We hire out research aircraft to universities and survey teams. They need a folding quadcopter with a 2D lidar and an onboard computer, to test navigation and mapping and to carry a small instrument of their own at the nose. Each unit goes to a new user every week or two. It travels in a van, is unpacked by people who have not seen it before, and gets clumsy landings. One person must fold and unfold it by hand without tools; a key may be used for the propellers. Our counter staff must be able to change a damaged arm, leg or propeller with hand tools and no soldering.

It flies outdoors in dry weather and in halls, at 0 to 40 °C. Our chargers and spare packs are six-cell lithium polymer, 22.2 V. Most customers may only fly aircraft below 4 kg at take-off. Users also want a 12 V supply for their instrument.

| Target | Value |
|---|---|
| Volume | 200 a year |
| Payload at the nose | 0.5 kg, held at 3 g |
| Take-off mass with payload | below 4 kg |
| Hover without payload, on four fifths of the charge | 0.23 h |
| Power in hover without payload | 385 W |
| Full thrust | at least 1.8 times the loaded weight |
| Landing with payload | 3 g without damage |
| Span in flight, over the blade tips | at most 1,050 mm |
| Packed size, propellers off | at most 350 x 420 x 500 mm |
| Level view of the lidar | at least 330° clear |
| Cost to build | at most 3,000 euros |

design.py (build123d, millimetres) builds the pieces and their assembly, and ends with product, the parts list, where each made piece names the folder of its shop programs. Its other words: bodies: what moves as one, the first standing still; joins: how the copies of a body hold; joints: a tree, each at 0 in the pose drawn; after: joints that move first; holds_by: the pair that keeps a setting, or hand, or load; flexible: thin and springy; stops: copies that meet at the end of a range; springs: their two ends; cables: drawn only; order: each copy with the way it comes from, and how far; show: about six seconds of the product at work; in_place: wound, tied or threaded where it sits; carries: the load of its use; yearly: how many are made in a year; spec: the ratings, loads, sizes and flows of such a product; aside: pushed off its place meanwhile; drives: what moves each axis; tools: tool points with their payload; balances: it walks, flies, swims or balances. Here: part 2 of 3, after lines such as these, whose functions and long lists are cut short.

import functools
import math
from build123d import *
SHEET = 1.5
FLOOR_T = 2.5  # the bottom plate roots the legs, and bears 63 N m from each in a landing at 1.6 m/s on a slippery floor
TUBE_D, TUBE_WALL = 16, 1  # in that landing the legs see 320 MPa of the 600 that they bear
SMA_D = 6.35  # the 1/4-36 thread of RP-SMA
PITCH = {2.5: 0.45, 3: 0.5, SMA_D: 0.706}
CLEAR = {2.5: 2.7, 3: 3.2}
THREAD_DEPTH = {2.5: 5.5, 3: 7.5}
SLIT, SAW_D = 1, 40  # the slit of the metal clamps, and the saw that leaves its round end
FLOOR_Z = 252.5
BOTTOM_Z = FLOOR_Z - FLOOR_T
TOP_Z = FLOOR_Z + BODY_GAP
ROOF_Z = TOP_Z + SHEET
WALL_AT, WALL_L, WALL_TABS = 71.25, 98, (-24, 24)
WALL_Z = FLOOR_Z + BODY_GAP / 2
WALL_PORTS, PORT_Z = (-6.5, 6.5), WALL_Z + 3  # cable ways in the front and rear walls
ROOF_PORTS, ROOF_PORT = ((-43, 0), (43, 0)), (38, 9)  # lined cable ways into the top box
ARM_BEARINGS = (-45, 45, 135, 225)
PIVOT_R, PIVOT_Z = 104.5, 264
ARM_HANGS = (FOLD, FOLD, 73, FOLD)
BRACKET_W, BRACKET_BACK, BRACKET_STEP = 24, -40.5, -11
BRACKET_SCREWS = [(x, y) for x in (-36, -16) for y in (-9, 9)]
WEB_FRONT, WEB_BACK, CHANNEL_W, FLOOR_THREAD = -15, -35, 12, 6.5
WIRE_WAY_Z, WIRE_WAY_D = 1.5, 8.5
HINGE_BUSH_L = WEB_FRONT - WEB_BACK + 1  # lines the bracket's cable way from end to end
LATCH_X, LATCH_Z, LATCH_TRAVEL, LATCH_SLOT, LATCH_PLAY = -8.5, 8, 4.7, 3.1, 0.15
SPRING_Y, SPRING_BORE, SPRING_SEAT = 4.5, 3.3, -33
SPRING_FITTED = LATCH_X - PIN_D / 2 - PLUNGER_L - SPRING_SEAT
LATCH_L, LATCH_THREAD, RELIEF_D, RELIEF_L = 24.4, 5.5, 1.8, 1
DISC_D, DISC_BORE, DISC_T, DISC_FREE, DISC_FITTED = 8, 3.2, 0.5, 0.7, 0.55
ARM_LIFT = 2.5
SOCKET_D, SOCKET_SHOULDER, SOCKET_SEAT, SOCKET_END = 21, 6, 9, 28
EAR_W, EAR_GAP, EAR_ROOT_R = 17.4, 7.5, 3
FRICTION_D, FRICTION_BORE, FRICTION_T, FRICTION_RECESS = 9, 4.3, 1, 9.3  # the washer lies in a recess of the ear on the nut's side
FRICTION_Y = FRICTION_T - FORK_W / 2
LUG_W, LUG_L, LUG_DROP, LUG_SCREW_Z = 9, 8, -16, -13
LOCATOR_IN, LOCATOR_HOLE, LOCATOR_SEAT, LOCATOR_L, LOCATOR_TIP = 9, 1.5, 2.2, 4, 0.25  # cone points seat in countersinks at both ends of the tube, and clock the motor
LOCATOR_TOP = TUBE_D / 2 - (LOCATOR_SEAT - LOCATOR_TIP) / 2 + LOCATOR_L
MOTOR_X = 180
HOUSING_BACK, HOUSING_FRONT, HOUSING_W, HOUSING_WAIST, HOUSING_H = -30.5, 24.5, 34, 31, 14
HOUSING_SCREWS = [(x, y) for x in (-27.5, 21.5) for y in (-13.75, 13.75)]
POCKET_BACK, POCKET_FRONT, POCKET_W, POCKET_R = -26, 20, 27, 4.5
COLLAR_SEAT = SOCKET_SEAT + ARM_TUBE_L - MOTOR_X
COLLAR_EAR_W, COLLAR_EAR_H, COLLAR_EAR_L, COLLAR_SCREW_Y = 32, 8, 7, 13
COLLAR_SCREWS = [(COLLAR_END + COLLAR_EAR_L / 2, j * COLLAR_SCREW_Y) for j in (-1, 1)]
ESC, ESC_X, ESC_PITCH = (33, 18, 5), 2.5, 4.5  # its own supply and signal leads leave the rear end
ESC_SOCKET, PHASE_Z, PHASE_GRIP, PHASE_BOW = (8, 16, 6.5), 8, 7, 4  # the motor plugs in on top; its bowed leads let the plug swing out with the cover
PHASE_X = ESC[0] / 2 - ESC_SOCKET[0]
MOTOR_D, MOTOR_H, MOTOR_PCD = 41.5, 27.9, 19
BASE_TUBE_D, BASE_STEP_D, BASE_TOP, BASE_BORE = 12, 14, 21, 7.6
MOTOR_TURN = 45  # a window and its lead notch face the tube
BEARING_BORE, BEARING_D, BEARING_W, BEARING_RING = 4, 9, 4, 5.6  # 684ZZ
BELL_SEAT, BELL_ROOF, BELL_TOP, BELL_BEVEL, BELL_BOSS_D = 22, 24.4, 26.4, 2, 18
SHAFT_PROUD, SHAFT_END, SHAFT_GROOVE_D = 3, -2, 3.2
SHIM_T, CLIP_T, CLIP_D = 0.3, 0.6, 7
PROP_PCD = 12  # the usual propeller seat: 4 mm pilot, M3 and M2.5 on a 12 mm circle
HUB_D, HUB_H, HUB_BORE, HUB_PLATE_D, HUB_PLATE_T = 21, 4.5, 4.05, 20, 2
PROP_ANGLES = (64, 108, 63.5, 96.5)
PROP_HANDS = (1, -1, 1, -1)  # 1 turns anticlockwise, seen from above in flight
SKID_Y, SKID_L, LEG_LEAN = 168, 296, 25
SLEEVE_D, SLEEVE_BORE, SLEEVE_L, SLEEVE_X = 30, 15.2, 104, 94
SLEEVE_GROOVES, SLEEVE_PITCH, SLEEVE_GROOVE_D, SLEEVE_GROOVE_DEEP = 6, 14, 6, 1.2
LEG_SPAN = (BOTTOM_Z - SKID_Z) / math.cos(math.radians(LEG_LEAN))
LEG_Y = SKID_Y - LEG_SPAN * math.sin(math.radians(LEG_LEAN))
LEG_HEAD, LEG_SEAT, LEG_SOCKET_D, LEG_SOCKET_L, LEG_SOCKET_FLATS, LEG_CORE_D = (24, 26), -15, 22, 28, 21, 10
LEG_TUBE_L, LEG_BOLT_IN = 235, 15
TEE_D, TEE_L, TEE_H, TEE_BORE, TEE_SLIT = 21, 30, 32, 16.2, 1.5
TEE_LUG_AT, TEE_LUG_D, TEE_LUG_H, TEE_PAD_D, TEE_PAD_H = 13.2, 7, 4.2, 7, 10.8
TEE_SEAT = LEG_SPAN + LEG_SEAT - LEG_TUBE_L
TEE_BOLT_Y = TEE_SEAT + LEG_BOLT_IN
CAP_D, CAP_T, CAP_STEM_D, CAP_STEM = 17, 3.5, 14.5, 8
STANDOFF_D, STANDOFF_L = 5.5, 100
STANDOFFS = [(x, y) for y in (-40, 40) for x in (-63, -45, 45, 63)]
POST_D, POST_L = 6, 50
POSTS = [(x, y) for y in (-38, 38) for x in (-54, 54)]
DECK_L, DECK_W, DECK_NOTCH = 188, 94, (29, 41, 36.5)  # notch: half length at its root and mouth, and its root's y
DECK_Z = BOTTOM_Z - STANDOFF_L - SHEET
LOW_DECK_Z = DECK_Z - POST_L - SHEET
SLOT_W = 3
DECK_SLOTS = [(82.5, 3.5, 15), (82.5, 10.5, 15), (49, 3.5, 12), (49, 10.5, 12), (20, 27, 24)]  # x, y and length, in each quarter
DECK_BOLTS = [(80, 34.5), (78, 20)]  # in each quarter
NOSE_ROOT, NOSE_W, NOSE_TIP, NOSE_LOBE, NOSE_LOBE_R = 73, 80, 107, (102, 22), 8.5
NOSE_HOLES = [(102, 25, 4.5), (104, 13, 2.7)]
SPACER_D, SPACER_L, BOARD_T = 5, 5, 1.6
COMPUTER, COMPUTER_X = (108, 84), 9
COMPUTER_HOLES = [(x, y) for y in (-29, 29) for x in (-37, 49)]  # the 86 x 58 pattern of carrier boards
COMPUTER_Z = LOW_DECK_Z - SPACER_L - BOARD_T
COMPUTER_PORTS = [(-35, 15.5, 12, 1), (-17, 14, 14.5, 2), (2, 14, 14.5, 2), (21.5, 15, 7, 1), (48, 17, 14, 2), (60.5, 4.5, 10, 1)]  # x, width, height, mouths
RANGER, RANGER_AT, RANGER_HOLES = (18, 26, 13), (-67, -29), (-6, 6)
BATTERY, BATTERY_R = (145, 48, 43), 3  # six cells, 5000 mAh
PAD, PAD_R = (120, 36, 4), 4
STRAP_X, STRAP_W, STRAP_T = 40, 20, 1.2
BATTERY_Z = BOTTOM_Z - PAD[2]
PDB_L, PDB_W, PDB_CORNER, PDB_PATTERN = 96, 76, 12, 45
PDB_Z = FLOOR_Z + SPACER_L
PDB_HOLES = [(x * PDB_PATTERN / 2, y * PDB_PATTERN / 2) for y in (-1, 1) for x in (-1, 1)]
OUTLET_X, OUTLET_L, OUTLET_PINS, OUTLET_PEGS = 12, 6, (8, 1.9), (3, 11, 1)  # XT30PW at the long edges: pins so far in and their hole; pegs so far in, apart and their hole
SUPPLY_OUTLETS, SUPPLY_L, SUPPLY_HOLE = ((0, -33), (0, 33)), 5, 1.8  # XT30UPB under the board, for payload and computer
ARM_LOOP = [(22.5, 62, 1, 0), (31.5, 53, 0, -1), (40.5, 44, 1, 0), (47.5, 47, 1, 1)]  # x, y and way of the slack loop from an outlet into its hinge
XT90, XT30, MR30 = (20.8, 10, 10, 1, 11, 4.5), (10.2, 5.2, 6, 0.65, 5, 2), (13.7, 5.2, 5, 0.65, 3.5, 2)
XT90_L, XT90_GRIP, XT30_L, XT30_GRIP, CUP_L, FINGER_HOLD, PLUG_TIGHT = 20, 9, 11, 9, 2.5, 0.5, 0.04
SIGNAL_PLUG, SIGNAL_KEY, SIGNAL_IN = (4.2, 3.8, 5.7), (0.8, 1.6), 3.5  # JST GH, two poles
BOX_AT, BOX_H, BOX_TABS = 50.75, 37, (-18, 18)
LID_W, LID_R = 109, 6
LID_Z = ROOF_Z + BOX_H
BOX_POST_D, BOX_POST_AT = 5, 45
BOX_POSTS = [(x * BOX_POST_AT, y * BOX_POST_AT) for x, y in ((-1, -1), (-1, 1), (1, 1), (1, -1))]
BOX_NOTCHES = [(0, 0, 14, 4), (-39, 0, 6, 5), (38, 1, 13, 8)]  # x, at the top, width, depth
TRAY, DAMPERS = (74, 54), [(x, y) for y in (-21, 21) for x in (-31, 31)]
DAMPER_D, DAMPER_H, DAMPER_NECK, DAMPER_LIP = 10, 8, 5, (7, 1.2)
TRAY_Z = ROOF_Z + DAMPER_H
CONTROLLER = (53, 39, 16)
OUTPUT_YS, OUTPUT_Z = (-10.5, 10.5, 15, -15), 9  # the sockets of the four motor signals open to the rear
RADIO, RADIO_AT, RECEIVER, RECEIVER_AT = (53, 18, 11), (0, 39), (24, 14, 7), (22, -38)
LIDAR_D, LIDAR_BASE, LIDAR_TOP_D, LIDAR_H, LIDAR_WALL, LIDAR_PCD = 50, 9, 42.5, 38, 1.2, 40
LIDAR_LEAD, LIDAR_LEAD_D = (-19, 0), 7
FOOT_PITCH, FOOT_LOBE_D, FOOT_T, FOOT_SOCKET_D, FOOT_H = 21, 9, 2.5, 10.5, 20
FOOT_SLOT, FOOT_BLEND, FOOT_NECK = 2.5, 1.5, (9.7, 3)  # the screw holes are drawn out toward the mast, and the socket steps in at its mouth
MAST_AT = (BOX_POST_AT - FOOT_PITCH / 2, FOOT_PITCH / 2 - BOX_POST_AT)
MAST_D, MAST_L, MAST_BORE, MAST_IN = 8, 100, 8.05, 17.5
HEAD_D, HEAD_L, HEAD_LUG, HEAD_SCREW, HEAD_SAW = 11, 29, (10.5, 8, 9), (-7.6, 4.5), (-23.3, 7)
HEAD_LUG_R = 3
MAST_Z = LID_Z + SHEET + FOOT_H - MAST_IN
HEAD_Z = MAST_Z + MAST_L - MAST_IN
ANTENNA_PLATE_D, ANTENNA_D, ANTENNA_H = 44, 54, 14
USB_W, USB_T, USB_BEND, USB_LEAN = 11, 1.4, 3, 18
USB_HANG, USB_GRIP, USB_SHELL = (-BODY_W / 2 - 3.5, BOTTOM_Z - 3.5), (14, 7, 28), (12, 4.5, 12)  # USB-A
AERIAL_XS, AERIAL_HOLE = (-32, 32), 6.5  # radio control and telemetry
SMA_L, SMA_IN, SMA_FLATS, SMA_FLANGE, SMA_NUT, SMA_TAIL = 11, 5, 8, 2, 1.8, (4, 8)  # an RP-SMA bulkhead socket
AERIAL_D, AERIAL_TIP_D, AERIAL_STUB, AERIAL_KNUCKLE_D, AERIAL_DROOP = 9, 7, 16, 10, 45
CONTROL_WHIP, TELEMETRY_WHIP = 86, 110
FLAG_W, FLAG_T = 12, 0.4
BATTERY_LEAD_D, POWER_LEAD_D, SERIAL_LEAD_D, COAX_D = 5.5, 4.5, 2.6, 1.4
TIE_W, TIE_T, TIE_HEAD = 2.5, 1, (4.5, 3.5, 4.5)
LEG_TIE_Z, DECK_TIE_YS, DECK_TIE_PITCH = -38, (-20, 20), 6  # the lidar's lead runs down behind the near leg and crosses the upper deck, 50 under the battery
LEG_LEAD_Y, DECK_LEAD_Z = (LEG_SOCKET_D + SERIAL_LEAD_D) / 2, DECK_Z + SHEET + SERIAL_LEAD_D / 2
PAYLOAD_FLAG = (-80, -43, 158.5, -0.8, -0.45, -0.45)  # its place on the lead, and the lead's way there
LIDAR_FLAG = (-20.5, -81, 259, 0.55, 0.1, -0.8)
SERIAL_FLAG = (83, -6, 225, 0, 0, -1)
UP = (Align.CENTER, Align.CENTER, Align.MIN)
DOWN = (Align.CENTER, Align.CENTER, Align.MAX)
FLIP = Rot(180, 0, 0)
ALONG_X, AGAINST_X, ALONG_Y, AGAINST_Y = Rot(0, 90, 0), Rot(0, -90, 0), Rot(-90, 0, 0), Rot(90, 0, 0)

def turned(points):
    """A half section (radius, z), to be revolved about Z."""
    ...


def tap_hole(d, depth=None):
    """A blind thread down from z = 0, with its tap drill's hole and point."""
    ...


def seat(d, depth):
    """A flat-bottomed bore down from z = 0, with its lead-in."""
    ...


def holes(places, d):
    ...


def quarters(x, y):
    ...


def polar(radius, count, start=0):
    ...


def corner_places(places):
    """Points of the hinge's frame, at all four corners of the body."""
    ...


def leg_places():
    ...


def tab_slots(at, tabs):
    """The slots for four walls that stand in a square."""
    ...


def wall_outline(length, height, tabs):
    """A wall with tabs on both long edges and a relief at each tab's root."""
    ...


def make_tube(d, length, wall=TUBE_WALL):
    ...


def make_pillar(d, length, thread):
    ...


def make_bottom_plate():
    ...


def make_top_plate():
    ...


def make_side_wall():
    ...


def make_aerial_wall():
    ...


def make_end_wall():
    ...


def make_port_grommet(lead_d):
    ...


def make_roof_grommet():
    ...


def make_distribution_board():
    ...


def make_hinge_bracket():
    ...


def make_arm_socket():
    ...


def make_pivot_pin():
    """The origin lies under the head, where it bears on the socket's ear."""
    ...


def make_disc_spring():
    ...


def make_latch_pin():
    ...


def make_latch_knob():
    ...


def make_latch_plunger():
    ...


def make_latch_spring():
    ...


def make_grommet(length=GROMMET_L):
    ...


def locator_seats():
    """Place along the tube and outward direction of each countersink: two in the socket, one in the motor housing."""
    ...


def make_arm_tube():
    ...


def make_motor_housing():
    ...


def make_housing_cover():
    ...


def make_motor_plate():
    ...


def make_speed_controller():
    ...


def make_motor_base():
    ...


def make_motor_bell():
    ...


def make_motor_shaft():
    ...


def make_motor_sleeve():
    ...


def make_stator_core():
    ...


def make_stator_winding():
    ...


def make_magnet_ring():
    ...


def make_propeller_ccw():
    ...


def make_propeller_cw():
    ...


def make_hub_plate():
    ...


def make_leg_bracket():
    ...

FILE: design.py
def make_leg_tube():
    with BuildPart() as tube:
        add(make_tube(TUBE_D, LEG_TUBE_L))
        with Locations(Pos(0, 0, LEG_BOLT_IN) * Rot(90, 0, 0), Pos(0, 0, LEG_TUBE_L - LEG_BOLT_IN) * Rot(0, 90, 0)):
            Hole(CLEAR[2.5] / 2)
    return tube.part


def make_skid_tube():
    return make_tube(TUBE_D, SKID_L)


def make_tee():
    """The skid lies along X and the leg along Y; the screws across the slit draw both tight."""
    r, lugs = TEE_D / 2, [(i * TEE_LUG_AT, TEE_LUG_AT) for i in (-1, 1)]
    with BuildPart() as tee:
        Cylinder(r, TEE_L, rotation=(0, 90, 0))
        with Locations(AGAINST_Y):
            Cylinder(r - 0.1, TEE_H, align=DOWN)
        with BuildSketch():
            with Locations((0, TEE_LUG_AT)):
                SlotCenterToCenter(2 * TEE_LUG_AT, TEE_LUG_D)
        extrude(amount=TEE_LUG_H, both=True)
        extrude(holes([(0, TEE_BOLT_Y)], TEE_PAD_D), amount=TEE_PAD_H, both=True)
        with Locations(Pos(TEE_L / 2, 0, 0) * ALONG_X, Pos(-TEE_L / 2, 0, 0) * AGAINST_X):
            add(seat(TEE_BORE, TEE_L / 2), mode=Mode.SUBTRACT)
        with Locations(Pos(0, TEE_H, 0) * ALONG_Y):
            add(seat(TEE_BORE, TEE_H - TEE_SEAT), mode=Mode.SUBTRACT)
        Box(TEE_L + TEE_LUG_D, TEE_H, TEE_SLIT, align=(Align.CENTER, Align.MIN, Align.CENTER), mode=Mode.SUBTRACT)
        extrude(holes(lugs + [(0, TEE_BOLT_Y)], CLEAR[2.5]), amount=TEE_D, both=True, mode=Mode.SUBTRACT)
    return tee.part


def make_foam_sleeve():
    with BuildPart() as sleeve:
        Cylinder(SLEEVE_D / 2, SLEEVE_L)
        Hole(SLEEVE_BORE / 2)
        with BuildSketch(Plane.XZ):
            with Locations(((SLEEVE_D + SLEEVE_GROOVE_D) / 2 - SLEEVE_GROOVE_DEEP, 0)):
                with GridLocations(0, SLEEVE_PITCH, 1, SLEEVE_GROOVES):
                    Circle(SLEEVE_GROOVE_D / 2)
        revolve(axis=Axis.Z, mode=Mode.SUBTRACT)
    return sleeve.part


def make_skid_cap():
    with BuildPart() as cap:
        Cylinder(CAP_D / 2, CAP_T, align=UP)
        fillet(cap.edges().sort_by(Axis.Z)[-1], 1.5)
        Cylinder(CAP_STEM_D / 2, CAP_STEM, align=DOWN)
    return cap.part


# ================================================================ decks
def make_standoff():
    return make_pillar(STANDOFF_D, STANDOFF_L, 3)


def make_deck_post():
    return make_pillar(POST_D, POST_L, 3)


def make_deck():
    root, mouth, y = DECK_NOTCH
    with BuildPart() as deck:
        with BuildSketch() as plan:
            Rectangle(DECK_L, DECK_W)
            with PolarLocations(0, 2):
                Polygon((-root, y), (root, y), (mouth, DECK_W / 2), (-mouth, DECK_W / 2), align=None, mode=Mode.SUBTRACT)
            fillet(plan.vertices(), 4)
            for x, y, length in DECK_SLOTS:
                with Locations(*quarters(x, y)):
                    SlotOverall(length, SLOT_W, mode=Mode.SUBTRACT)
            add(holes(STANDOFFS + POSTS + [p for bolt in DECK_BOLTS for p in quarters(*bolt)], CLEAR[3]), mode=Mode.SUBTRACT)
            add(holes(COMPUTER_HOLES + ranger_places(), CLEAR[2.5]), mode=Mode.SUBTRACT)
            add(holes([(i * DECK_TIE_PITCH / 2, y) for y in DECK_TIE_YS for i in (-1, 1)], CLEAR[3]), mode=Mode.SUBTRACT)  # for the cable ties
        extrude(amount=SHEET)
    return deck.part


def ranger_places():
    return [(RANGER_AT[0] + x, RANGER_AT[1]) for x in RANGER_HOLES]


def nose_places():
    return [(x, j * y) for x, y in DECK_BOLTS for j in (-1, 1)]


def make_payload_plate():
    x, y = NOSE_LOBE
    with BuildPart() as plate:
        with BuildSketch() as plan:
            Polygon((NOSE_ROOT, -NOSE_W / 2), (86, -NOSE_W / 2), (93, -y - NOSE_LOBE_R), (x, -y - NOSE_LOBE_R), (NOSE_TIP, -y), (NOSE_TIP, y), (x, y + NOSE_LOBE_R), (93, y + NOSE_LOBE_R), (86, NOSE_W / 2), (NOSE_ROOT, NOSE_W / 2), align=None)
            add(holes([(x, -y), (x, y)], 2 * NOSE_LOBE_R))
            with Locations((NOSE_ROOT, 0)):
                RectangleRounded(38, 26, 4, mode=Mode.SUBTRACT)
            fillet([v for v in plan.vertices() if v.X < 93.5 and abs(v.Y) > 20 or abs(v.X - NOSE_TIP) < 0.01 or abs(v.X - NOSE_ROOT) < 0.01], 2)
            add(holes(nose_places(), CLEAR[3]), mode=Mode.SUBTRACT)
            for x, y, d in NOSE_HOLES:
                add(holes([(x, -y), (x, y)], d), mode=Mode.SUBTRACT)
        extrude(amount=SHEET)
    return plate.part


def make_battery_pad():
    with BuildPart() as pad:
        with BuildSketch():
            RectangleRounded(*PAD[:2], PAD_R)
        extrude(amount=PAD[2])
    return pad.part


def make_battery():
    with BuildPart() as pack:
        Box(*BATTERY, align=UP)
        fillet(pack.edges(), BATTERY_R)
    return pack.part


def make_battery_strap():
    low = -PAD[2] - FLOOR_T
    with BuildPart() as strap:
        with BuildSketch(Plane.YZ):
            with BuildSketch(mode=Mode.PRIVATE) as inside:
                with Locations((0, low)):
                    Rectangle(BATTERY[1], BATTERY[2] - low, align=(Align.CENTER, Align.MIN))
                fillet(inside.vertices().group_by(Axis.Y)[-1], BATTERY_R)
            add(offset(inside.sketch, STRAP_T, mode=Mode.PRIVATE))
            add(inside.sketch, mode=Mode.SUBTRACT)
        extrude(amount=STRAP_W / 2, both=True)
    return strap.part


def make_computer():
    """A carrier board hanging upside down, its ports along -Y and its module under a finned sink with a fan."""
    with BuildPart() as computer:
        with BuildSketch():
            with Locations((COMPUTER_X, 0)):
                RectangleRounded(*COMPUTER, 3)
            add(holes(COMPUTER_HOLES, CLEAR[2.5]), mode=Mode.SUBTRACT)
        extrude(amount=BOARD_T)
        with Locations((6, 10, 0)):
            Box(70, 45, 7, align=DOWN)
            with GridLocations(6, 0, 11, 1):
                Box(2, 40, 15, align=DOWN)
            with Locations((0, 0, -7)):
                Cylinder(17, 11, align=DOWN)
        with Locations((6, COMPUTER[1] / 2 - 4, 0)):  # the pin headers and the supply socket
            Box(66, 8, 8, align=DOWN)
        with Locations((COMPUTER_X + COMPUTER[0] / 2 - 4, 0, 0)):
            Box(8, 20, 8, align=DOWN)
    return computer.part


def make_computer_ports():
    front = -COMPUTER[1] / 2 - 1
    with BuildPart() as ports:
        with Locations((COMPUTER_X + 1.5, front + 6, 0)):
            Box(COMPUTER[0] - 4, 4, 1, align=DOWN)
        for x, width, height, mouths in COMPUTER_PORTS:
            with Locations((x, front + 5, 0)):
                Box(width, 10, height, align=DOWN)
            with Locations(*[(x, front, -height * (k + 0.5) / mouths) for k in range(mouths)]):
                Box(width - 1.6, 16, height / mouths - 2, mode=Mode.SUBTRACT)
    return ports.part


def make_range_finder():
    with BuildPart() as ranger:
        with BuildSketch():
            RectangleRounded(*RANGER[:2], 2)
        extrude(amount=-RANGER[2])
        with Locations((0, -6, -RANGER[2]), (0, 6, -RANGER[2])):
            Cylinder(5, 3, align=DOWN)
        extrude(holes([(x, 0) for x in RANGER_HOLES], 2.5), amount=-THREAD_DEPTH[2.5], mode=Mode.SUBTRACT)
    return ranger.part


# ================================================================ top box
def box_wall_length(along_x):
    return 2 * BOX_AT + (SHEET if along_x else -SHEET - 0.2)


def make_box_end_wall():
    with BuildPart() as wall:
        extrude(wall_outline(box_wall_length(False), BOX_H, BOX_TABS), amount=SHEET)
    return wall.part


def make_box_side_wall():
    with BuildPart() as wall:
        with BuildSketch():
            add(wall_outline(box_wall_length(True), BOX_H, BOX_TABS))
            for x, top, width, depth in BOX_NOTCHES:
                with Locations((x, BOX_H * (top - 0.5))):
                    RectangleRounded(width, 2 * depth, 1.5, mode=Mode.SUBTRACT)
        extrude(amount=SHEET)
    return wall.part


def make_box_post():
    return make_pillar(BOX_POST_D, BOX_H, 2.5)


def foot_places():
    return [(MAST_AT[0] + x, MAST_AT[1] + y) for x, y in quarters(FOOT_PITCH / 2, FOOT_PITCH / 2) if (MAST_AT[0] + x, MAST_AT[1] + y) != BOX_POSTS[-1]]


def make_box_lid():
    with BuildPart() as lid:
        with BuildSketch():
            RectangleRounded(LID_W, LID_W, LID_R)
            add(tab_slots(BOX_AT, BOX_TABS), mode=Mode.SUBTRACT)
            add(holes(BOX_POSTS + foot_places() + polar(LIDAR_PCD / 2, 4, 45), CLEAR[2.5]), mode=Mode.SUBTRACT)
            add(holes([LIDAR_LEAD], LIDAR_LEAD_D), mode=Mode.SUBTRACT)
        extrude(amount=SHEET)
    return lid.part


def make_damper_tray():
    with BuildPart() as tray:
        with BuildSketch():
            RectangleRounded(*TRAY, 6)
            add(holes(DAMPERS, DAMPER_NECK), mode=Mode.SUBTRACT)
        extrude(amount=SHEET)
    return tray.part


def make_damper():
    lip, neck, mid = DAMPER_LIP[0] / 2, DAMPER_NECK / 2, DAMPER_H / 2
    half = [(DAMPER_D / 2, 1.5), (lip, mid), (neck, mid), (neck, mid + SHEET), (lip, mid + SHEET), (neck, mid + SHEET + DAMPER_LIP[1]), (1.5, mid + SHEET + DAMPER_LIP[1])]
    with BuildPart() as damper:
        revolve(turned([(r, mid - z) for r, z in half[::-1]] + [(r, mid + z) for r, z in half]), Axis.Z)
    return damper.part


def make_case(size):
    with BuildPart() as case:
        with BuildSketch():
            RectangleRounded(*size[:2], 2.5)
        extrude(amount=size[2])
        chamfer(case.edges().group_by(Axis.Z)[-1], 1)
    return case.part


def make_flight_controller():
    with BuildPart() as controller:
        add(make_case(CONTROLLER))
        with Locations((0, -CONTROLLER[1] / 2, 4)):  # USB-C
            Box(8.4, 12, 2.6, mode=Mode.SUBTRACT)
        with BuildSketch(*[Plane(Pos(-CONTROLLER[0] / 2, y, OUTPUT_Z) * ALONG_X) for y in OUTPUT_YS]):
            add(signal_outline())
        extrude(amount=SIGNAL_IN, mode=Mode.SUBTRACT)
    return controller.part


def make_usb_lead():
    """The flat service lead, from the flight controller's port over the body's edge, its free plug hanging by the leg."""
    port_y, port_z, lie = -CONTROLLER[1] / 2, TRAY_Z + SHEET + 4, ROOF_Z + USB_T / 2 + 0.1
    with BuildPart() as lead:
        with BuildSketch(Plane.YZ):
            with BuildLine():
                FilletPolyline((port_y - 8, port_z), (port_y - 14, port_z), (-BOX_AT + 6, lie), (USB_HANG[0], lie), (USB_HANG[0], USB_HANG[1] - 2), radius=USB_BEND)
            trace(line_width=USB_T)
        extrude(amount=USB_W / 2, both=True)
        with Locations((0, port_y, port_z)):
            Box(8.4, 10, 2.6)
            Box(USB_W + 1, 10, 5, align=(Align.CENTER, Align.MAX, Align.CENTER))
        with Locations(USB_PLUG):
            Box(*USB_GRIP, align=DOWN)
    return lead.part


def make_usb_shell():
    with BuildPart() as shell:
        Box(*USB_SHELL, align=DOWN)
        offset(amount=-0.4, openings=shell.faces().sort_by(Axis.Z)[0])
    return shell.part


def make_flag(lead, length):
    """A label wrapped round the outline of a lead or plug and stuck to itself."""
    with BuildPart() as flag:
        with BuildSketch():
            add(offset(lead, FLAG_T / 2, mode=Mode.PRIVATE))
            Rectangle(length, FLAG_T, align=(Align.MIN, Align.CENTER))
            add(lead, mode=Mode.SUBTRACT)
        extrude(amount=FLAG_W / 2, both=True)
    return flag.part


def make_cable_tie(bundle, head_at):
    """A tie drawn tight round the outline of what it holds; its head stands at head_at, toward that place's own -Y."""
    with BuildPart() as tie:
        with BuildSketch():
            add(offset(bundle, TIE_T, mode=Mode.PRIVATE))
            add(bundle, mode=Mode.SUBTRACT)
        extrude(amount=TIE_W / 2, both=True)
        with Locations(head_at):
            Box(*TIE_HEAD, align=(Align.CENTER, Align.MAX, Align.CENTER))
    return tie.part


def make_leg_tie():
    """Round the leg bracket's socket and the lead behind it."""
    r, lead = LEG_SOCKET_D / 2, SERIAL_LEAD_D / 2
    lean = math.degrees(math.asin((r - lead) / LEG_LEAD_Y))
    with BuildSketch() as bundle:
        with BuildLine():
            socket = CenterArc((0, 0), r, 180 - lean, 180 + 2 * lean)
            crown = CenterArc((0, LEG_LEAD_Y), lead, lean, 180 - 2 * lean)
            Line(socket @ 1, crown @ 0)
            Line(crown @ 1, socket @ 0)
        make_face()
    return make_cable_tie(bundle.sketch, Rot(0, 0, 90) * Pos(0, -r - TIE_T / 2))


def make_deck_tie():
    """Through two holes of the deck, round the web between them and the lead on top."""
    width = DECK_TIE_PITCH - TIE_T
    with BuildSketch() as bundle:
        Rectangle(width, SHEET + SERIAL_LEAD_D, align=(Align.CENTER, Align.MIN))
        fillet(bundle.vertices().group_by(Axis.Y)[-1], 0.45 * width)
    return make_cable_tie(bundle.sketch, Pos(0, -TIE_T / 2))


# ================================================================ aerials
def make_aerial_socket():
    """The origin lies on the wall's inner face, and the thread points outward."""
    with BuildPart() as socket:
        with BuildSketch():
            RegularPolygon(SMA_FLATS / 2, 6, major_radius=False)
        extrude(amount=-SMA_FLANGE)
        Cylinder(SMA_TAIL[0] / 2, SMA_TAIL[1], align=DOWN)
        Cylinder(SMA_D / 2, SMA_L, align=UP)
    return socket.part


def make_aerial_nut():
    with BuildPart() as nut:
        with BuildSketch():
            RegularPolygon(SMA_FLATS / 2, 6, major_radius=False)
            Circle(SMA_D / 2, mode=Mode.SUBTRACT)
        extrude(amount=SMA_NUT)
    return nut.part


def make_aerial(length):
    """A dipole in a plastic whip, on a coupling that screws on the socket."""
    with BuildPart() as aerial:
        with Locations(Pos(0, 0, AERIAL_STUB) * Rot(-AERIAL_DROOP, 0, 0)):
            Cone(AERIAL_D / 2, AERIAL_TIP_D / 2, length, align=UP)
        fillet(aerial.edges().filter_by(GeomType.CIRCLE).sort_by(Axis.Z)[-1], 2)
        Cylinder(AERIAL_D / 2, AERIAL_STUB, align=UP)
        with Locations((0, 0, AERIAL_STUB)):
            Cylinder(AERIAL_KNUCKLE_D / 2, AERIAL_KNUCKLE_D, rotation=(0, 90, 0))
        Cylinder(SMA_D / 2, SMA_IN, align=UP, mode=Mode.SUBTRACT)
    return aerial.part


# ================================================================ lidar and mast
def make_lidar_base():
    with BuildPart() as base:
        Cylinder(LIDAR_D / 2, LIDAR_BASE, align=UP)
        chamfer(base.edges().sort_by(Axis.Z)[-1], 0.5)
        Cylinder(4, LIDAR_BASE + 8, align=UP)  # the spindle with its motor
        extrude(holes(polar(LIDAR_PCD / 2, 4, 45), 2.5), amount=THREAD_DEPTH[2.5], mode=Mode.SUBTRACT)
    return base.part


def make_lidar_cap():
    low, top = LIDAR_D / 2 - 0.7, LIDAR_TOP_D / 2
    with BuildPart() as cap:
        revolve(turned([(low - LIDAR_WALL, LIDAR_BASE), (low, LIDAR_BASE), (top, LIDAR_H), (0, LIDAR_H), (0, LIDAR_H - LIDAR_WALL), (top - LIDAR_WALL, LIDAR_H - LIDAR_WALL)]), Axis.Z)
        fillet(cap.edges().sort_by(Axis.Z)[-1], 1.5)
    return cap.part


def make_lidar_head():
    """The turning head with the laser's and the receiver's lens."""
    with BuildPart() as head:
        with Locations((0, 0, LIDAR_BASE + 1)):
            Cylinder(20, 3, align=UP)
            Cylinder(17, 23, align=UP)
            Cylinder(4.05, 8, align=UP, mode=Mode.SUBTRACT)
        with BuildSketch(Plane.YZ.offset(12)):
            add(holes([(-6, LIDAR_BASE + 16)], 6))
            add(holes([(4, LIDAR_BASE + 16)], 11))
        extrude(amount=10, mode=Mode.SUBTRACT)
    return head.part


def make_mast_foot():
    with BuildPart() as foot:
        with BuildSketch() as plan:
            Rectangle(FOOT_PITCH + 1, FOOT_PITCH + 1)
            for turn in (45, -45):
                SlotCenterToCenter(FOOT_PITCH * math.sqrt(2), FOOT_LOBE_D, rotation=turn)
            fillet([v for v in plan.vertices() if abs(max(abs(v.X), abs(v.Y)) - FOOT_PITCH / 2 - 0.5) < 0.01], 3.5)
            with PolarLocations(FOOT_PITCH / math.sqrt(2) - FOOT_SLOT / 2, 4, 45):
                SlotCenterToCenter(FOOT_SLOT, CLEAR[2.5], mode=Mode.SUBTRACT)
        extrude(amount=FOOT_T)
        Cylinder(FOOT_SOCKET_D / 2, FOOT_H - FOOT_NECK[1], align=UP)
        fillet([edge for edge in foot.edges().filter_by(GeomType.CIRCLE).filter_by_position(Axis.Z, FOOT_T, FOOT_T) if abs(edge.radius - FOOT_SOCKET_D / 2) < 0.01], FOOT_BLEND)
        Cylinder(FOOT_NECK[0] / 2, FOOT_H, align=UP)
        with Locations((0, 0, FOOT_H)):
            add(seat(MAST_BORE, MAST_IN), mode=Mode.SUBTRACT)
    return foot.part


def make_mast():
    return make_tube(MAST_D, MAST_L)


def make_mast_head():
    with BuildPart() as head:
        Cylinder(HEAD_D / 2, HEAD_L, align=UP)
        with BuildSketch() as lug:
            Circle(HEAD_D / 2)
            Rectangle(*HEAD_LUG[:2], align=(Align.MAX, Align.CENTER))
            fillet(lug.vertices().filter_by_position(Axis.X, -HEAD_D / 2, -1), 2.1)
        extrude(amount=HEAD_LUG[2])
        fillet(head.faces().sort_by(Axis.X)[0].edges().filter_by(Axis.Y), HEAD_LUG_R)
        with Locations(Rot(180, 0, 0)):
            add(seat(MAST_BORE, MAST_IN), mode=Mode.SUBTRACT)
        with Locations((0, 0, HEAD_L)):
            add(tap_hole(3), mode=Mode.SUBTRACT)
        with BuildSketch(Plane.XZ):
            with Locations((HEAD_SAW[0], HEAD_SAW[1] - 20)):
                SlotCenterToCenter(40, SAW_D, rotation=90)
        extrude(amount=SLIT / 2, both=True, mode=Mode.SUBTRACT)
        for d, way in ((CLEAR[2.5], 1), (2.5, -1)):
            with BuildSketch(Plane.XZ):
                add(holes([HEAD_SCREW], d))
            extrude(amount=way * HEAD_D, mode=Mode.SUBTRACT)
    return head.part


def make_antenna_plate():
    with BuildPart() as plate:
        Cylinder(ANTENNA_PLATE_D / 2, SHEET, align=UP)
        Hole(CLEAR[3] / 2)
    return plate.part


def make_antenna():
    with BuildPart() as antenna:
        Cylinder(ANTENNA_D / 2, ANTENNA_H, align=UP)
        fillet(antenna.edges().sort_by(Axis.Z)[-1], 5)
        Cylinder(4, 2.5, align=UP, mode=Mode.SUBTRACT)
    return antenna.part


# ================================================================ plugs and standard parts
def xt_outline(width, depth):
    """The keyed outline of XT plugs: two corners are cut."""
    with BuildSketch(mode=Mode.PRIVATE) as outline:
        Rectangle(depth, width)
        chamfer(outline.vertices().group_by(Axis.Y)[0], depth / 3)
    return outline.sketch


def xt_nose(kind, tight=0):
    width, depth, _, wall, *_ = kind
    return xt_outline(width - 2 * wall + tight, depth - 2 * wall + tight)


def make_socket(kind, length):
    """A male XT plug: its solder cups point to +Z and its shroud opens to -Z."""
    width, depth, nose, _, pitch, contact = kind
    with BuildPart() as socket:
        extrude(xt_outline(width, depth), amount=-length)
        with GridLocations(0, pitch, 1, 2):
            Cylinder(0.65 * contact, CUP_L, align=UP)
        extrude(Pos(0, 0, -length) * xt_nose(kind), amount=nose, mode=Mode.SUBTRACT)
        with Locations((0, 0, -length / 4)):
            with GridLocations(depth, 0, 2, 1):
                Box(2 * FINGER_HOLD, 0.6 * width, length / 4, mode=Mode.SUBTRACT)
    return socket.part


def make_plug(kind, grip, poles=2):
    """A female XT plug: its nose points to +Z, and its leads leave at z = -grip."""
    width, depth, nose, _, pitch, contact = kind
    with BuildPart() as plug:
        extrude(xt_outline(width, depth), amount=-grip)
        extrude(xt_nose(kind, PLUG_TIGHT), amount=nose)
        with GridLocations(0, pitch, 1, poles):
            Cylinder(contact / 2, nose, align=UP, mode=Mode.SUBTRACT)
    return plug.part


def make_arm_outlet():
    """An XT30 that lies on the board; its bent pins and its pegs point to -X."""
    (pins_in, pin_hole), (pegs_in, pegs_apart, peg_hole), reach = OUTLET_PINS, OUTLET_PEGS, XT30[1] / 2 + BOARD_T + 1
    with BuildPart() as outlet:
        add(make_plug(XT30, OUTLET_L))
        for j in (-1, 1):
            with Locations((0, j * XT30[4] / 2, -OUTLET_L)):
                Box(pin_hole, pin_hole, pins_in - OUTLET_L + pin_hole / 2, align=DOWN)
            with Locations((0, j * pegs_apart / 2, -pegs_in)):
                Box(2 * peg_hole, 1.5 * peg_hole, 2 * peg_hole)
            for y, z, hole in ((XT30[4] / 2, pins_in, pin_hole), (pegs_apart / 2, pegs_in, peg_hole)):
                with Locations(Pos(0, j * y, -z) * AGAINST_X):
                    Cylinder(hole / 2 - 0.15, reach, align=UP)
    return outlet.part


def make_supply_outlet():
    """An XT30 that stands on the board; its pins point to -Z."""
    with BuildPart() as outlet:
        add(make_plug(XT30, SUPPLY_L))
        with GridLocations(0, XT30[4], 1, 2):
            Cylinder(SUPPLY_HOLE / 2 - 0.1, SUPPLY_L + BOARD_T + 1, align=DOWN)
    return outlet.part


def signal_outline(tight=0):
    """A signal plug with its latch, which keys it."""
    with BuildSketch(mode=Mode.PRIVATE) as outline:
        Rectangle(SIGNAL_PLUG[0] + tight, SIGNAL_PLUG[1] + tight)
        with Locations((-SIGNAL_PLUG[0] / 2, 0)):
            Rectangle(*SIGNAL_KEY, align=(Align.MAX, Align.CENTER))
    return outline.sketch


def make_signal_plug():
    with BuildPart() as plug:
        extrude(signal_outline(PLUG_TIGHT), amount=-SIGNAL_PLUG[2])
    return plug.part


def make_ring(d, bore, length):
    with BuildPart() as ring:
        Cylinder(d / 2, length, align=UP)
        Hole(bore / 2)
    return ring.part


def shank(d, length):
    return [(0, -length), (0.38 * d, -length), (d / 2, 0.12 * d - length), (d / 2, 0)]


def make_button_screw(d, length):
    r, high = {2.5: (2.35, 1.4), 3: (2.85, 1.65)}[d]
    with BuildPart() as screw:
        with BuildSketch(Plane.XZ):
            with BuildLine():
                Polyline((0.38 * d, high), (0, high), *shank(d, length), (r, 0), (r, 0.15 * high))
                RadiusArc((r, 0.15 * high), (0.38 * d, high), -1.1 * r)
            make_face()
        revolve(axis=Axis.Z)
        with BuildSketch(Plane.XY.offset(high)):
            RegularPolygon(0.3 * d, 6, major_radius=False)
        extrude(amount=-0.6 * high, mode=Mode.SUBTRACT)
    return screw.part


def make_cap_screw(length):
    with BuildPart() as screw:
        revolve(turned([*shank(2.5, length), (2.25, 0), (2.25, 2.25), (2.05, 2.5), (0, 2.5)]), Axis.Z)
        with BuildSketch(Plane.XY.offset(2.5)):
            RegularPolygon(1, 6, major_radius=False)
        extrude(amount=-1.35, mode=Mode.SUBTRACT)
    return screw.part


def make_set_screw():
    """M2.5 with a cone point of 90 degrees."""
    with BuildPart() as screw:
        revolve(turned([(0, -LOCATOR_L), (LOCATOR_TIP / 2, -LOCATOR_L), (1.25, 1.25 - LOCATOR_TIP / 2 - LOCATOR_L), (1.25, -0.25), (1, 0), (0, 0)]), Axis.Z)
        with BuildSketch():
            RegularPolygon(0.65, 6, major_radius=False)
        extrude(amount=-1.2, mode=Mode.SUBTRACT)
    return screw.part


def make_lock_nut(d):
    flats, body, high = {2.5: (5, 2, 2.75), 3: (5.5, 2.4, 4)}[d]
    with BuildPart() as nut:
        with BuildSketch():
            RegularPolygon(flats / 2, 6, major_radius=False)
        extrude(amount=body)
        Cylinder(0.46 * flats, high, align=UP)
        Hole(d / 2)
    return nut.part


def make_e_clip(groove, d):
    with BuildPart() as clip:
        with BuildSketch():
            Circle(d / 2)
            Circle(groove / 2, mode=Mode.SUBTRACT)
            Polygon((0, -0.4 * groove), (d, -0.6 * groove), (d, 0.6 * groove), (0, 0.4 * groove), align=None, mode=Mode.SUBTRACT)
        extrude(amount=CLIP_T)
    return clip.part


# ================================================================ places
def on_lead(place, toward):
    along = Vector(place[3:]).normalized()
    return Plane(place[:3], x_dir=Vector(toward) - along * along.dot(Vector(toward)), z_dir=along).location


HINGES = [Rot(0, 0, a) * Pos(PIVOT_R, 0, PIVOT_Z) for a in ARM_BEARINGS]
ARMS = [hinge * Rot(0, a, 0) * Pos(0, 0, ARM_LIFT) for hinge, a in zip(HINGES, ARM_HANGS)]
HOUSINGS = [arm * Pos(MOTOR_X, 0, 0) for arm in ARMS]
MOTORS = [housing * Pos(0, 0, HOUSING_H / 2 + SHEET) for housing in HOUSINGS]
ROTORS = [motor * Rot(0, 0, a) for motor, a in zip(MOTORS, PROP_ANGLES)]
LEGS = [Rot(0, 0, a) * Pos(0, -LEG_Y, BOTTOM_Z) * Rot(-LEG_LEAN, 0, 0) for a in (0, 180)]

TEES = [leg * Pos(0, 0, -LEG_SPAN) * AGAINST_Y for leg in LEGS]
LIDAR = Pos(0, 0, LID_Z + SHEET)
MAST_HEAD = Pos(*MAST_AT, HEAD_Z)
USB_PLUG = Pos(0, USB_HANG[0] - 1.5, USB_HANG[1]) * Rot(-USB_LEAN, 0, 0)
BATTERY_SOCKET = on_lead((-107, -16, 256, 0.62, 0.1, 0.78), (-0.65, -0.5, 0.55))  # on the free lead behind the body
BATTERY_PLUG = BATTERY_SOCKET * Pos(0, 0, -XT90_L)  # the pack is plugged in
PAYLOAD_PLUG = Pos(-110, -62.5, 150.5) * Rot(0, 0, 20) * AGAINST_X
OUTLET_EDGES = [Rot(0, 0, 0 if 0 < a < 180 else 180) * Pos(0, 0, PDB_Z + BOARD_T + XT30[1] / 2) for a in ARM_BEARINGS]
OUTLET_SIDES = [1 if a % 180 < 90 else -1 for a in ARM_BEARINGS]
ARM_OUTLETS = [edge * Plane((side * OUTLET_X, PDB_W / 2, 0), x_dir=(0, 0, 1), z_dir=(0, 1, 0)).location for edge, side in zip(OUTLET_EDGES, OUTLET_SIDES)]
SUPPLIES = [Plane((x, y, PDB_Z - SUPPLY_L), x_dir=(0, 1, 0), z_dir=(0, 0, -1)).location for x, y in SUPPLY_OUTLETS]
PHASE_PLUGS = [housing * Pos(ESC_X + PHASE_X, 0, PHASE_Z - HOUSING_H / 2) * ALONG_X for housing in HOUSINGS]
AERIALS = [Pos(x, WALL_AT - SHEET / 2, PORT_Z) * ALONG_Y for x in AERIAL_XS]
SIGNAL_PLUGS = [Pos(SIGNAL_IN - CONTROLLER[0] / 2, y, TRAY_Z + SHEET + OUTPUT_Z) * ALONG_X for y in OUTPUT_YS]


def upright(places, z):
    return [Pos(x, y, z) for x, y in places]


def hanging(places, z):
    return [Pos(x, y, z) * FLIP for x, y in places]


def standing_wall(turn, at, z):
    return Rot(0, 0, turn) * Pos(0, SHEET / 2 - at, z) * AGAINST_Y


if __name__ == "__main__":
    end_wall, box_side_wall, box_end_wall = make_end_wall(), make_box_side_wall(), make_box_end_wall()
    bracket, socket, housing = make_hinge_bracket(), make_arm_socket(), make_motor_housing()
    pivot_pin, latch_pin, knob, plunger, spring = make_pivot_pin(), make_latch_pin(), make_latch_knob(), make_latch_plunger(), make_latch_spring()
    grommet, arm_tube, motor_plate, cover, esc = make_grommet(), make_arm_tube(), make_motor_plate(), make_housing_cover(), make_speed_controller()
    motor_base, bell, shaft, winding, magnet_ring, hub_plate = make_motor_base(), make_motor_bell(), make_motor_shaft(), make_stator_winding(), make_magnet_ring(), make_hub_plate()
    leg_bracket, leg_tube, skid_tube, skid_tee, sleeve, skid_cap = make_leg_bracket(), make_leg_tube(), make_skid_tube(), make_tee(), make_foam_sleeve(), make_skid_cap()
    standoff, deck_post, deck, box_post, damper, strap = make_standoff(), make_deck_post(), make_deck(), make_box_post(), make_damper(), make_battery_strap()
    outer_ring, inner_ring = make_ring(BEARING_D, BEARING_RING + 0.1, BEARING_W), make_ring(BEARING_RING, BEARING_BORE, BEARING_W)
    shim, shaft_spacer = (make_ring(BEARING_RING, 4.05, t) for t in (SHIM_T, BELL_SEAT - BASE_TOP))
    spacer, power_grommet = make_ring(SPACER_D, CLEAR[2.5], SPACER_L), make_port_grommet(BATTERY_LEAD_D)
    friction_washer, disc_spring, hinge_bush = make_ring(FRICTION_D, FRICTION_BORE, FRICTION_T), make_disc_spring(), make_grommet(HINGE_BUSH_L)
    aerial_socket, aerial_nut, deck_tie = make_aerial_socket(), make_aerial_nut(), make_deck_tie()
    motor_sleeve, shaft_clip, roof_grommet = make_motor_sleeve(), make_e_clip(SHAFT_GROOVE_D, CLIP_D), make_roof_grommet()
    arm_outlet, supply_outlet, signal_plug = make_arm_outlet(), make_supply_outlet(), make_signal_plug()
    lead_plug, phase_plug = make_socket(XT30, XT30_L), make_plug(MR30, PHASE_GRIP, 3)
    m25x6, m25x8, m25x14, m3x6, m3x8, m3x12 = (make_button_screw(*size) for size in ((2.5, 6), (2.5, 8), (2.5, 14), (3, 6), (3, 8), (3, 12)))
    cap_6, cap_8, cap_12, cap_25, set_screw = *map(make_cap_screw, (6, 8, 12, 25)), make_set_screw()
    nut_25, nut_3 = make_lock_nut(2.5), make_lock_nut(3)
    sides, bearings, tee_lugs = (-1, 1), (0, BASE_TOP - BEARING_W), [(i * TEE_LUG_AT, TEE_LUG_AT) for i in (-1, 1)]
    plate_face, spring_seat = HOUSING_H / 2 + SHEET, [Pos(SPRING_SEAT, j * SPRING_Y, LATCH_Z) for j in (-1, 1)]

    assembly = Compound(children=[
        Pos(0, 0, BOTTOM_Z) * make_bottom_plate(),  # Bottom plate-1
        Pos(0, 0, TOP_Z) * make_top_plate(),  # Top plate-1
        standing_wall(0, WALL_AT, WALL_Z) * make_side_wall(),  # Side wall-1
        standing_wall(180, WALL_AT, WALL_Z) * make_aerial_wall(),  # Aerial wall-1
        *[p * aerial_socket for p in AERIALS],  # Aerial socket
        *[p * Pos(0, 0, SHEET) * aerial_nut for p in AERIALS],  # Aerial nut
        AERIALS[0] * Pos(0, 0, SMA_L - SMA_IN) * make_aerial(CONTROL_WHIP),  # Control aerial-1
        AERIALS[1] * Pos(0, 0, SMA_L - SMA_IN) * make_aerial(TELEMETRY_WHIP),  # Telemetry aerial-1
        *[standing_wall(a, WALL_AT, WALL_Z) * end_wall for a in (90, 270)],  # End wall
        *[Pos(-WALL_AT, y, PORT_Z) * ALONG_X * power_grommet for y in WALL_PORTS],  # Power grommet
        Pos(WALL_AT, WALL_PORTS[0], PORT_Z) * ALONG_X * make_port_grommet(SERIAL_LEAD_D),  # Serial grommet-1
        *[p * roof_grommet for p in upright(ROOF_PORTS, TOP_Z + SHEET / 2)],  # Roof grommet
        Pos(0, 0, PDB_Z) * make_distribution_board(),  # Distribution board-1
        BATTERY_SOCKET * make_socket(XT90, XT90_L),  # Battery socket-1
        *[p * arm_outlet for p in ARM_OUTLETS],  # Arm outlet
        *[p * supply_outlet for p in SUPPLIES],  # Supply outlet
        *[p * Pos(0, 0, XT30_L) * lead_plug for p in ARM_OUTLETS],  # Arm plug
        *[p * Pos(0, 0, XT30_L) * lead_plug for p in SUPPLIES],  # Supply plug
        *[p * spacer for p in upright(PDB_HOLES, FLOOR_Z) + upright(COMPUTER_HOLES, LOW_DECK_Z - SPACER_L)],  # Board spacer
        *[p * m25x14 for p in hanging(PDB_HOLES, BOTTOM_Z) + upright(COMPUTER_HOLES, LOW_DECK_Z + SHEET)],  # Board screw
        *[p * nut_25 for p in upright(PDB_HOLES, PDB_Z + BOARD_T) + hanging(COMPUTER_HOLES, COMPUTER_Z)],  # Board nut
        *[hinge * bracket for hinge in HINGES[:2]],  # Red hinge bracket
        *[hinge * bracket for hinge in HINGES[2:]],  # Black hinge bracket
        *[p * m25x8 for p in hanging(corner_places(BRACKET_SCREWS), BOTTOM_Z)],  # Floor screw
        *[p * m25x6 for p in upright(corner_places(BRACKET_SCREWS), ROOF_Z)],  # Bracket screw
        *[hinge * Pos(0, EAR_W / 2, 0) * ALONG_Y * pivot_pin for hinge in HINGES],  # Pivot pin
        *[hinge * Pos(0, -BRACKET_W / 2, 0) * AGAINST_Y * disc_spring for hinge in HINGES],  # Disc spring
        *[hinge * Pos(0, -BRACKET_W / 2 - DISC_FITTED, 0) * AGAINST_Y * nut_3 for hinge in HINGES],  # Pivot nut
        *[hinge * Pos(LATCH_X, 0, LATCH_Z) * ALONG_Y * latch_pin for hinge in HINGES],  # Latch pin
        *[hinge * Pos(LATCH_X, j * LATCH_L / 2, LATCH_Z) * Rot(-90 * j, 0, 0) * knob for hinge in HINGES for j in sides],  # Latch knob
        *[hinge * p * Pos(SPRING_FITTED, 0, 0) * AGAINST_X * plunger for hinge in HINGES for p in spring_seat],  # Latch plunger
        *[hinge * p * ALONG_X * spring for hinge in HINGES for p in spring_seat],  # Latch spring
        *[arm * socket for arm in ARMS[:2]],  # Red arm socket
        *[arm * socket for arm in ARMS[2:]],  # Black arm socket
        *[arm * Pos(0, FRICTION_Y, -ARM_LIFT) * AGAINST_Y * friction_washer for arm in ARMS],  # Friction washer
        *[arm * Pos(SOCKET_END - LUG_L / 2, -LUG_W / 2, LUG_SCREW_Z) * AGAINST_Y * cap_8 for arm in ARMS],  # Socket screw
        *[arm * Pos(SOCKET_SEAT, 0, 0) * ALONG_X * Plane((x * LOCATOR_TOP, y * LOCATOR_TOP, z), z_dir=(x, y, 0)).location * set_screw for arm in ARMS for z, (x, y) in locator_seats()],  # Locating screw
        *[arm * Pos(SOCKET_SEAT, 0, 0) * ALONG_X * arm_tube for arm in ARMS],  # Arm tube
        *[hinge * Pos(WEB_FRONT, 0, WIRE_WAY_Z) * ALONG_X * hinge_bush for hinge in HINGES],  # Hinge bush
        *[p * grommet for arm, place in zip(ARMS, HOUSINGS) for p in (arm * Pos(SOCKET_SEAT, 0, 0) * ALONG_X, place * Pos(COLLAR_SEAT, 0, 0) * AGAINST_X)],  # Grommet
        *[place * housing for place in HOUSINGS[:2]],  # Red motor housing
        *[place * housing for place in HOUSINGS[2:]],  # Black motor housing
        *[place * p * cap_8 for place in HOUSINGS for p in hanging(COLLAR_SCREWS, -COLLAR_EAR_H / 2)],  # Collar screw
        *[place * Pos(0, 0, HOUSING_H / 2) * motor_plate for place in HOUSINGS],  # Motor plate
        *[place * Pos(0, 0, -plate_face) * cover for place in HOUSINGS],  # Housing cover
        *[place * p * cap_6 for place in HOUSINGS for p in upright(HOUSING_SCREWS, plate_face) + hanging(HOUSING_SCREWS, -plate_face)],  # Housing screw
        *[place * Pos(ESC_X, 0, -HOUSING_H / 2) * esc for place in HOUSINGS],  # Speed controller
        *[p * phase_plug for p in PHASE_PLUGS],  # Phase plug
        *[motor * motor_base for motor in MOTORS],  # Motor base
        *[motor * p * m3x6 for motor in MOTORS for p in hanging(polar(MOTOR_PCD / 2, 4, MOTOR_TURN), -SHEET)],  # Motor screw
        *[motor * make_stator_core() for motor in MOTORS],  # Stator core
        *[motor * winding for motor in MOTORS],  # Stator winding
        *[motor * motor_sleeve for motor in MOTORS],  # Motor sleeve
        *[motor * Pos(0, 0, z) * outer_ring for motor in MOTORS for z in bearings],  # Bearing outer ring
        *[motor * Pos(0, 0, z) * inner_ring for motor in MOTORS for z in bearings],  # Bearing inner ring
        *[rotor * shaft for rotor in ROTORS],  # Motor shaft
        *[rotor * bell for rotor in ROTORS],  # Motor bell
        *[rotor * magnet_ring for rotor in ROTORS],  # Magnet ring
        *[motor * Pos(0, 0, BASE_TOP) * shaft_spacer for motor in MOTORS],  # Shaft spacer
        *[motor * Pos(0, 0, -SHIM_T) * shim for motor in MOTORS],  # Shaft shim
        *[motor * Pos(0, 0, -SHIM_T - CLIP_T) * shaft_clip for motor in MOTORS],  # Shaft clip
        *[rotor * Pos(0, 0, MOTOR_H) * make_propeller_ccw() for rotor in ROTORS[0::2]],  # Propeller CCW
        *[rotor * Pos(0, 0, MOTOR_H) * make_propeller_cw() for rotor in ROTORS[1::2]],  # Propeller CW
        *[rotor * Pos(0, 0, MOTOR_H + HUB_H) * hub_plate for rotor in ROTORS],  # Hub plate
        *[rotor * p * m3x12 for rotor in ROTORS for p in upright(polar(PROP_PCD / 2, 2), MOTOR_H + HUB_H + HUB_PLATE_T)],  # Propeller screw
        *[leg * leg_bracket for leg in LEGS],  # Leg bracket
        *[p * m3x8 for p in upright(leg_places(), FLOOR_Z)],  # Leg screw
        *[leg * Pos(0, 0, LEG_SEAT - LEG_TUBE_L) * leg_tube for leg in LEGS],  # Leg tube
        *[p * cap_25 for leg, tee in zip(LEGS, TEES) for p in (leg * Pos(-LEG_SOCKET_FLATS / 2, 0, LEG_SEAT - LEG_BOLT_IN) * AGAINST_X, tee * Pos(0, TEE_BOLT_Y, TEE_PAD_H))],  # Leg bolt
        *[p * nut_25 for leg, tee in zip(LEGS, TEES) for p in (leg * Pos(LEG_SOCKET_FLATS / 2, 0, LEG_SEAT - LEG_BOLT_IN) * ALONG_X, tee * Pos(0, TEE_BOLT_Y, -TEE_PAD_H) * FLIP)],  # Leg nut
        *[tee * skid_tee for tee in TEES],  # Tee
        *[tee * p * cap_12 for tee in TEES for p in upright(tee_lugs, TEE_LUG_H)],  # Tee screw
        *[tee * p * nut_25 for tee in TEES for p in hanging(tee_lugs, -TEE_LUG_H)],  # Tee nut
        *[tee * Pos(-SKID_L / 2, 0, 0) * ALONG_X * skid_tube for tee in TEES],  # Skid tube
        *[tee * Pos(i * SLEEVE_X, 0, 0) * ALONG_X * sleeve for tee in TEES for i in sides],  # Foam sleeve
        *[tee * Pos(i * SKID_L / 2, 0, 0) * Rot(0, 90 * i, 0) * skid_cap for tee in TEES for i in sides],  # Skid cap
        *[p * standoff for p in upright(STANDOFFS, DECK_Z + SHEET)],  # Standoff
        *[p * m3x8 for p in upright(STANDOFFS, FLOOR_Z) + hanging(STANDOFFS, DECK_Z)],  # Standoff screw
        *[Pos(0, 0, z) * deck for z in (DECK_Z, LOW_DECK_Z)],  # Deck
        *[p * deck_post for p in upright(POSTS, LOW_DECK_Z + SHEET)],  # Deck post
        *[p * m3x8 for p in upright(POSTS, DECK_Z + SHEET) + hanging(POSTS, LOW_DECK_Z)],  # Post screw
        Pos(0, 0, LOW_DECK_Z - SHEET) * make_payload_plate(),  # Payload plate-1
        *[p * m3x8 for p in upright(nose_places(), LOW_DECK_Z + SHEET)],  # Payload screw
        *[p * nut_3 for p in hanging(nose_places(), LOW_DECK_Z - SHEET)],  # Payload nut
        Pos(0, 0, COMPUTER_Z) * make_computer(),  # Computer-1
        Pos(0, 0, COMPUTER_Z) * make_computer_ports(),  # Computer ports-1
        Pos(*RANGER_AT, LOW_DECK_Z) * make_range_finder(),  # Range finder-1
        *[p * m25x6 for p in upright(ranger_places(), LOW_DECK_Z + SHEET) + hanging(polar(LIDAR_PCD / 2, 4, 45), LID_Z)],  # Sensor screw
        Pos(0, 0, BATTERY_Z) * make_battery_pad(),  # Battery pad-1
        Pos(0, 0, BATTERY_Z) * FLIP * make_battery(),  # Battery-1
        *[Pos(i * STRAP_X, 0, BATTERY_Z) * FLIP * strap for i in sides],  # Battery strap
        BATTERY_PLUG * make_plug(XT90, XT90_GRIP),  # Battery plug-1
        PAYLOAD_PLUG * make_plug(XT30, XT30_GRIP),  # Payload plug-1
        *[p * box_post for p in upright(BOX_POSTS, ROOF_Z)],  # Box post
        *[p * m25x6 for p in hanging(BOX_POSTS, TOP_Z) + upright(BOX_POSTS[:3], LID_Z + SHEET)],  # Box screw
        *[standing_wall(a, BOX_AT, ROOF_Z + BOX_H / 2) * box_side_wall for a in (0, 180)],  # Box side wall
        *[standing_wall(a, BOX_AT, ROOF_Z + BOX_H / 2) * box_end_wall for a in (90, 270)],  # Box end wall
        Pos(0, 0, LID_Z) * make_box_lid(),  # Box lid-1
        *[p * damper for p in upright(DAMPERS, ROOF_Z)],  # Damper
        Pos(0, 0, TRAY_Z) * make_damper_tray(),  # Damper tray-1
        Pos(0, 0, TRAY_Z + SHEET) * make_flight_controller(),  # Flight controller-1
        *[p * signal_plug for p in SIGNAL_PLUGS],  # Signal plug
        Pos(*RADIO_AT, ROOF_Z) * make_case(RADIO),  # Telemetry radio-1
        Pos(*RECEIVER_AT, ROOF_Z) * make_case(RECEIVER),  # Receiver-1
        make_usb_lead(),  # USB lead-1
        USB_PLUG * Pos(0, 0, -USB_GRIP[2]) * make_usb_shell(),  # USB shell-1
        USB_PLUG * Pos(0, 0, -18) * make_flag(Rectangle(*USB_GRIP[:2]), 27),  # USB flag-1
        on_lead(PAYLOAD_FLAG, (-0.5, 0.8, 0.3)) * make_flag(Circle(POWER_LEAD_D / 2), 22),  # Payload flag-1
        on_lead(LIDAR_FLAG, (0.75, 0.3, 0.55)) * make_flag(Circle(SERIAL_LEAD_D / 2), 18),  # Lidar flag-1
        on_lead(SERIAL_FLAG, (0.55, -0.8, 0)) * make_flag(Circle(SERIAL_LEAD_D / 2), 27),  # Serial flag-1
        LEGS[0] * Pos(0, 0, LEG_TIE_Z) * make_leg_tie(),  # Leg tie-1
        *[Pos(0, y, DECK_Z) * AGAINST_Y * deck_tie for y in DECK_TIE_YS],  # Deck tie
        LIDAR * make_lidar_base(),  # Lidar base-1
        LIDAR * make_lidar_cap(),  # Lidar cap-1
        LIDAR * make_lidar_head(),  # Lidar head-1
        Pos(*MAST_AT, LID_Z + SHEET) * make_mast_foot(),  # Mast foot-1
        *[p * m25x8 for p in upright(foot_places() + BOX_POSTS[3:], LID_Z + SHEET + FOOT_T)],  # Foot screw
        *[p * nut_25 for p in hanging(foot_places(), LID_Z)],  # Foot nut
        Pos(*MAST_AT, MAST_Z) * make_mast(),  # Mast-1
        MAST_HEAD * make_mast_head(),  # Mast head-1
        MAST_HEAD * Pos(HEAD_SCREW[0], -HEAD_LUG[1] / 2, HEAD_SCREW[1]) * AGAINST_Y * cap_8,  # Mast screw-1
        MAST_HEAD * Pos(0, 0, HEAD_L) * make_antenna_plate(),  # Antenna plate-1
        MAST_HEAD * Pos(0, 0, HEAD_L + SHEET) * m3x8,  # Antenna screw-1
        MAST_HEAD * Pos(0, 0, HEAD_L + SHEET) * make_antenna(),  # Antenna-1
    ])


# ================================================================ product
def copies(name, first=0, count=1):
    return [f"{name}-{first + i + 1}" for i in range(count)]


def of_arm(name, k, count=1):
    return copies(name, k * count, count)


def coloured(name, k):
    """The two front arms have red fittings."""
    return f"{'Red' if k < 2 else 'Black'} {name}-{k % 2 + 1}"


def motor_copies(k, parts):
    return [copy for name in parts for copy in of_arm(name, k, 2 if name.startswith("Bearing") else 1)]


def propeller(k):
    return f"Propeller {'CCW' if PROP_HANDS[k] > 0 else 'CW'}-{k // 2 + 1}"


def point(place, *xyz):
    return [round(v, 3) for v in (place * Pos(*xyz)).position]


def way(place, *xyz):
    return [round(v, 5) for v in (place * Pos(*xyz)).position - place.position]


def put(names, direction=None, travel=20):
    step = {"put": [names] if isinstance(names, str) else names}
    return step | {"from": list(direction), "travel": travel} if direction else step


def group(name, steps, direction, travel):
    return [{"group": name, "steps": steps}, put("@" + name, direction, travel)]


def made(folder, material, finish):
    return {"folder": folder, "material": material, "finish": finish}


def tapped(d, places, end, start=0):
    return [{"male": False, "d": d, "pitch": PITCH[d], "from": [x, y, start], "to": [x, y, end]} for x, y in places]


def threaded(d, start, end):
    return {"male": True, "d": d, "pitch": PITCH[d], "from": [0, 0, start], "to": [0, 0, end]}


def cable(d, finish, *legs):
    """Each leg: a body, a frame, and its points in that frame as (x, y, z) or (x, y, z, dx, dy, dz)."""
    return {"d": d, "finish": finish, "through": [[body, point(place, *p[:3]), *([way(place, *p[3:])] if p[3:] else [])] for body, place, points in legs for p in points]}


def frame_cable(d, finish, *points):
    return cable(d, finish, ("frame", Pos(), points))


def through_arm(k, j):
    """From the bracket's channel, between the latch pin and the pivot, down the tube to the speed controller. The leads slide 6 mm in the bushes as the arm folds."""
    y = j * 2.1
    return [("frame", HINGES[k], [(WEB_BACK + 2, y, WIRE_WAY_Z, 1, 0, 0), (WEB_FRONT, y, 2.6), (-3, y, 4.4, 1, 0, 0)]),
            (f"arm {k + 1}", ARMS[k], [(3.5, y, 1.3, 1, 0, -0.05), (SOCKET_END, y, 0, 1, 0, 0), (MOTOR_X + COLLAR_SEAT, y, -0.8, 1, 0, 0), (MOTOR_X + POCKET_BACK, y, -1.7)]),
            (f"arm {k + 1}", HOUSINGS[k], [(ESC_X - ESC[0] / 2, j * ESC_PITCH, (ESC[2] - HOUSING_H) / 2, 1, 0, 0)])]


def from_outlet(k, j):
    """From the arm's plug round its slack loop; j = 1 is the lead on the left."""
    loop = []
    for rise, (x, y, dx, dy) in enumerate(ARM_LOOP):
        along = Vector(OUTLET_SIDES[k] * dx, dy).normalized()
        loop.append((OUTLET_SIDES[k] * x - 1.4 * j * along.Y, y + 1.4 * j * along.X, rise, *along))
    return [("frame", ARM_OUTLETS[k], [(0, -j * XT30[4] / 2, XT30_L + CUP_L, 0, 0, 1)]), ("frame", OUTLET_EDGES[k], loop)]
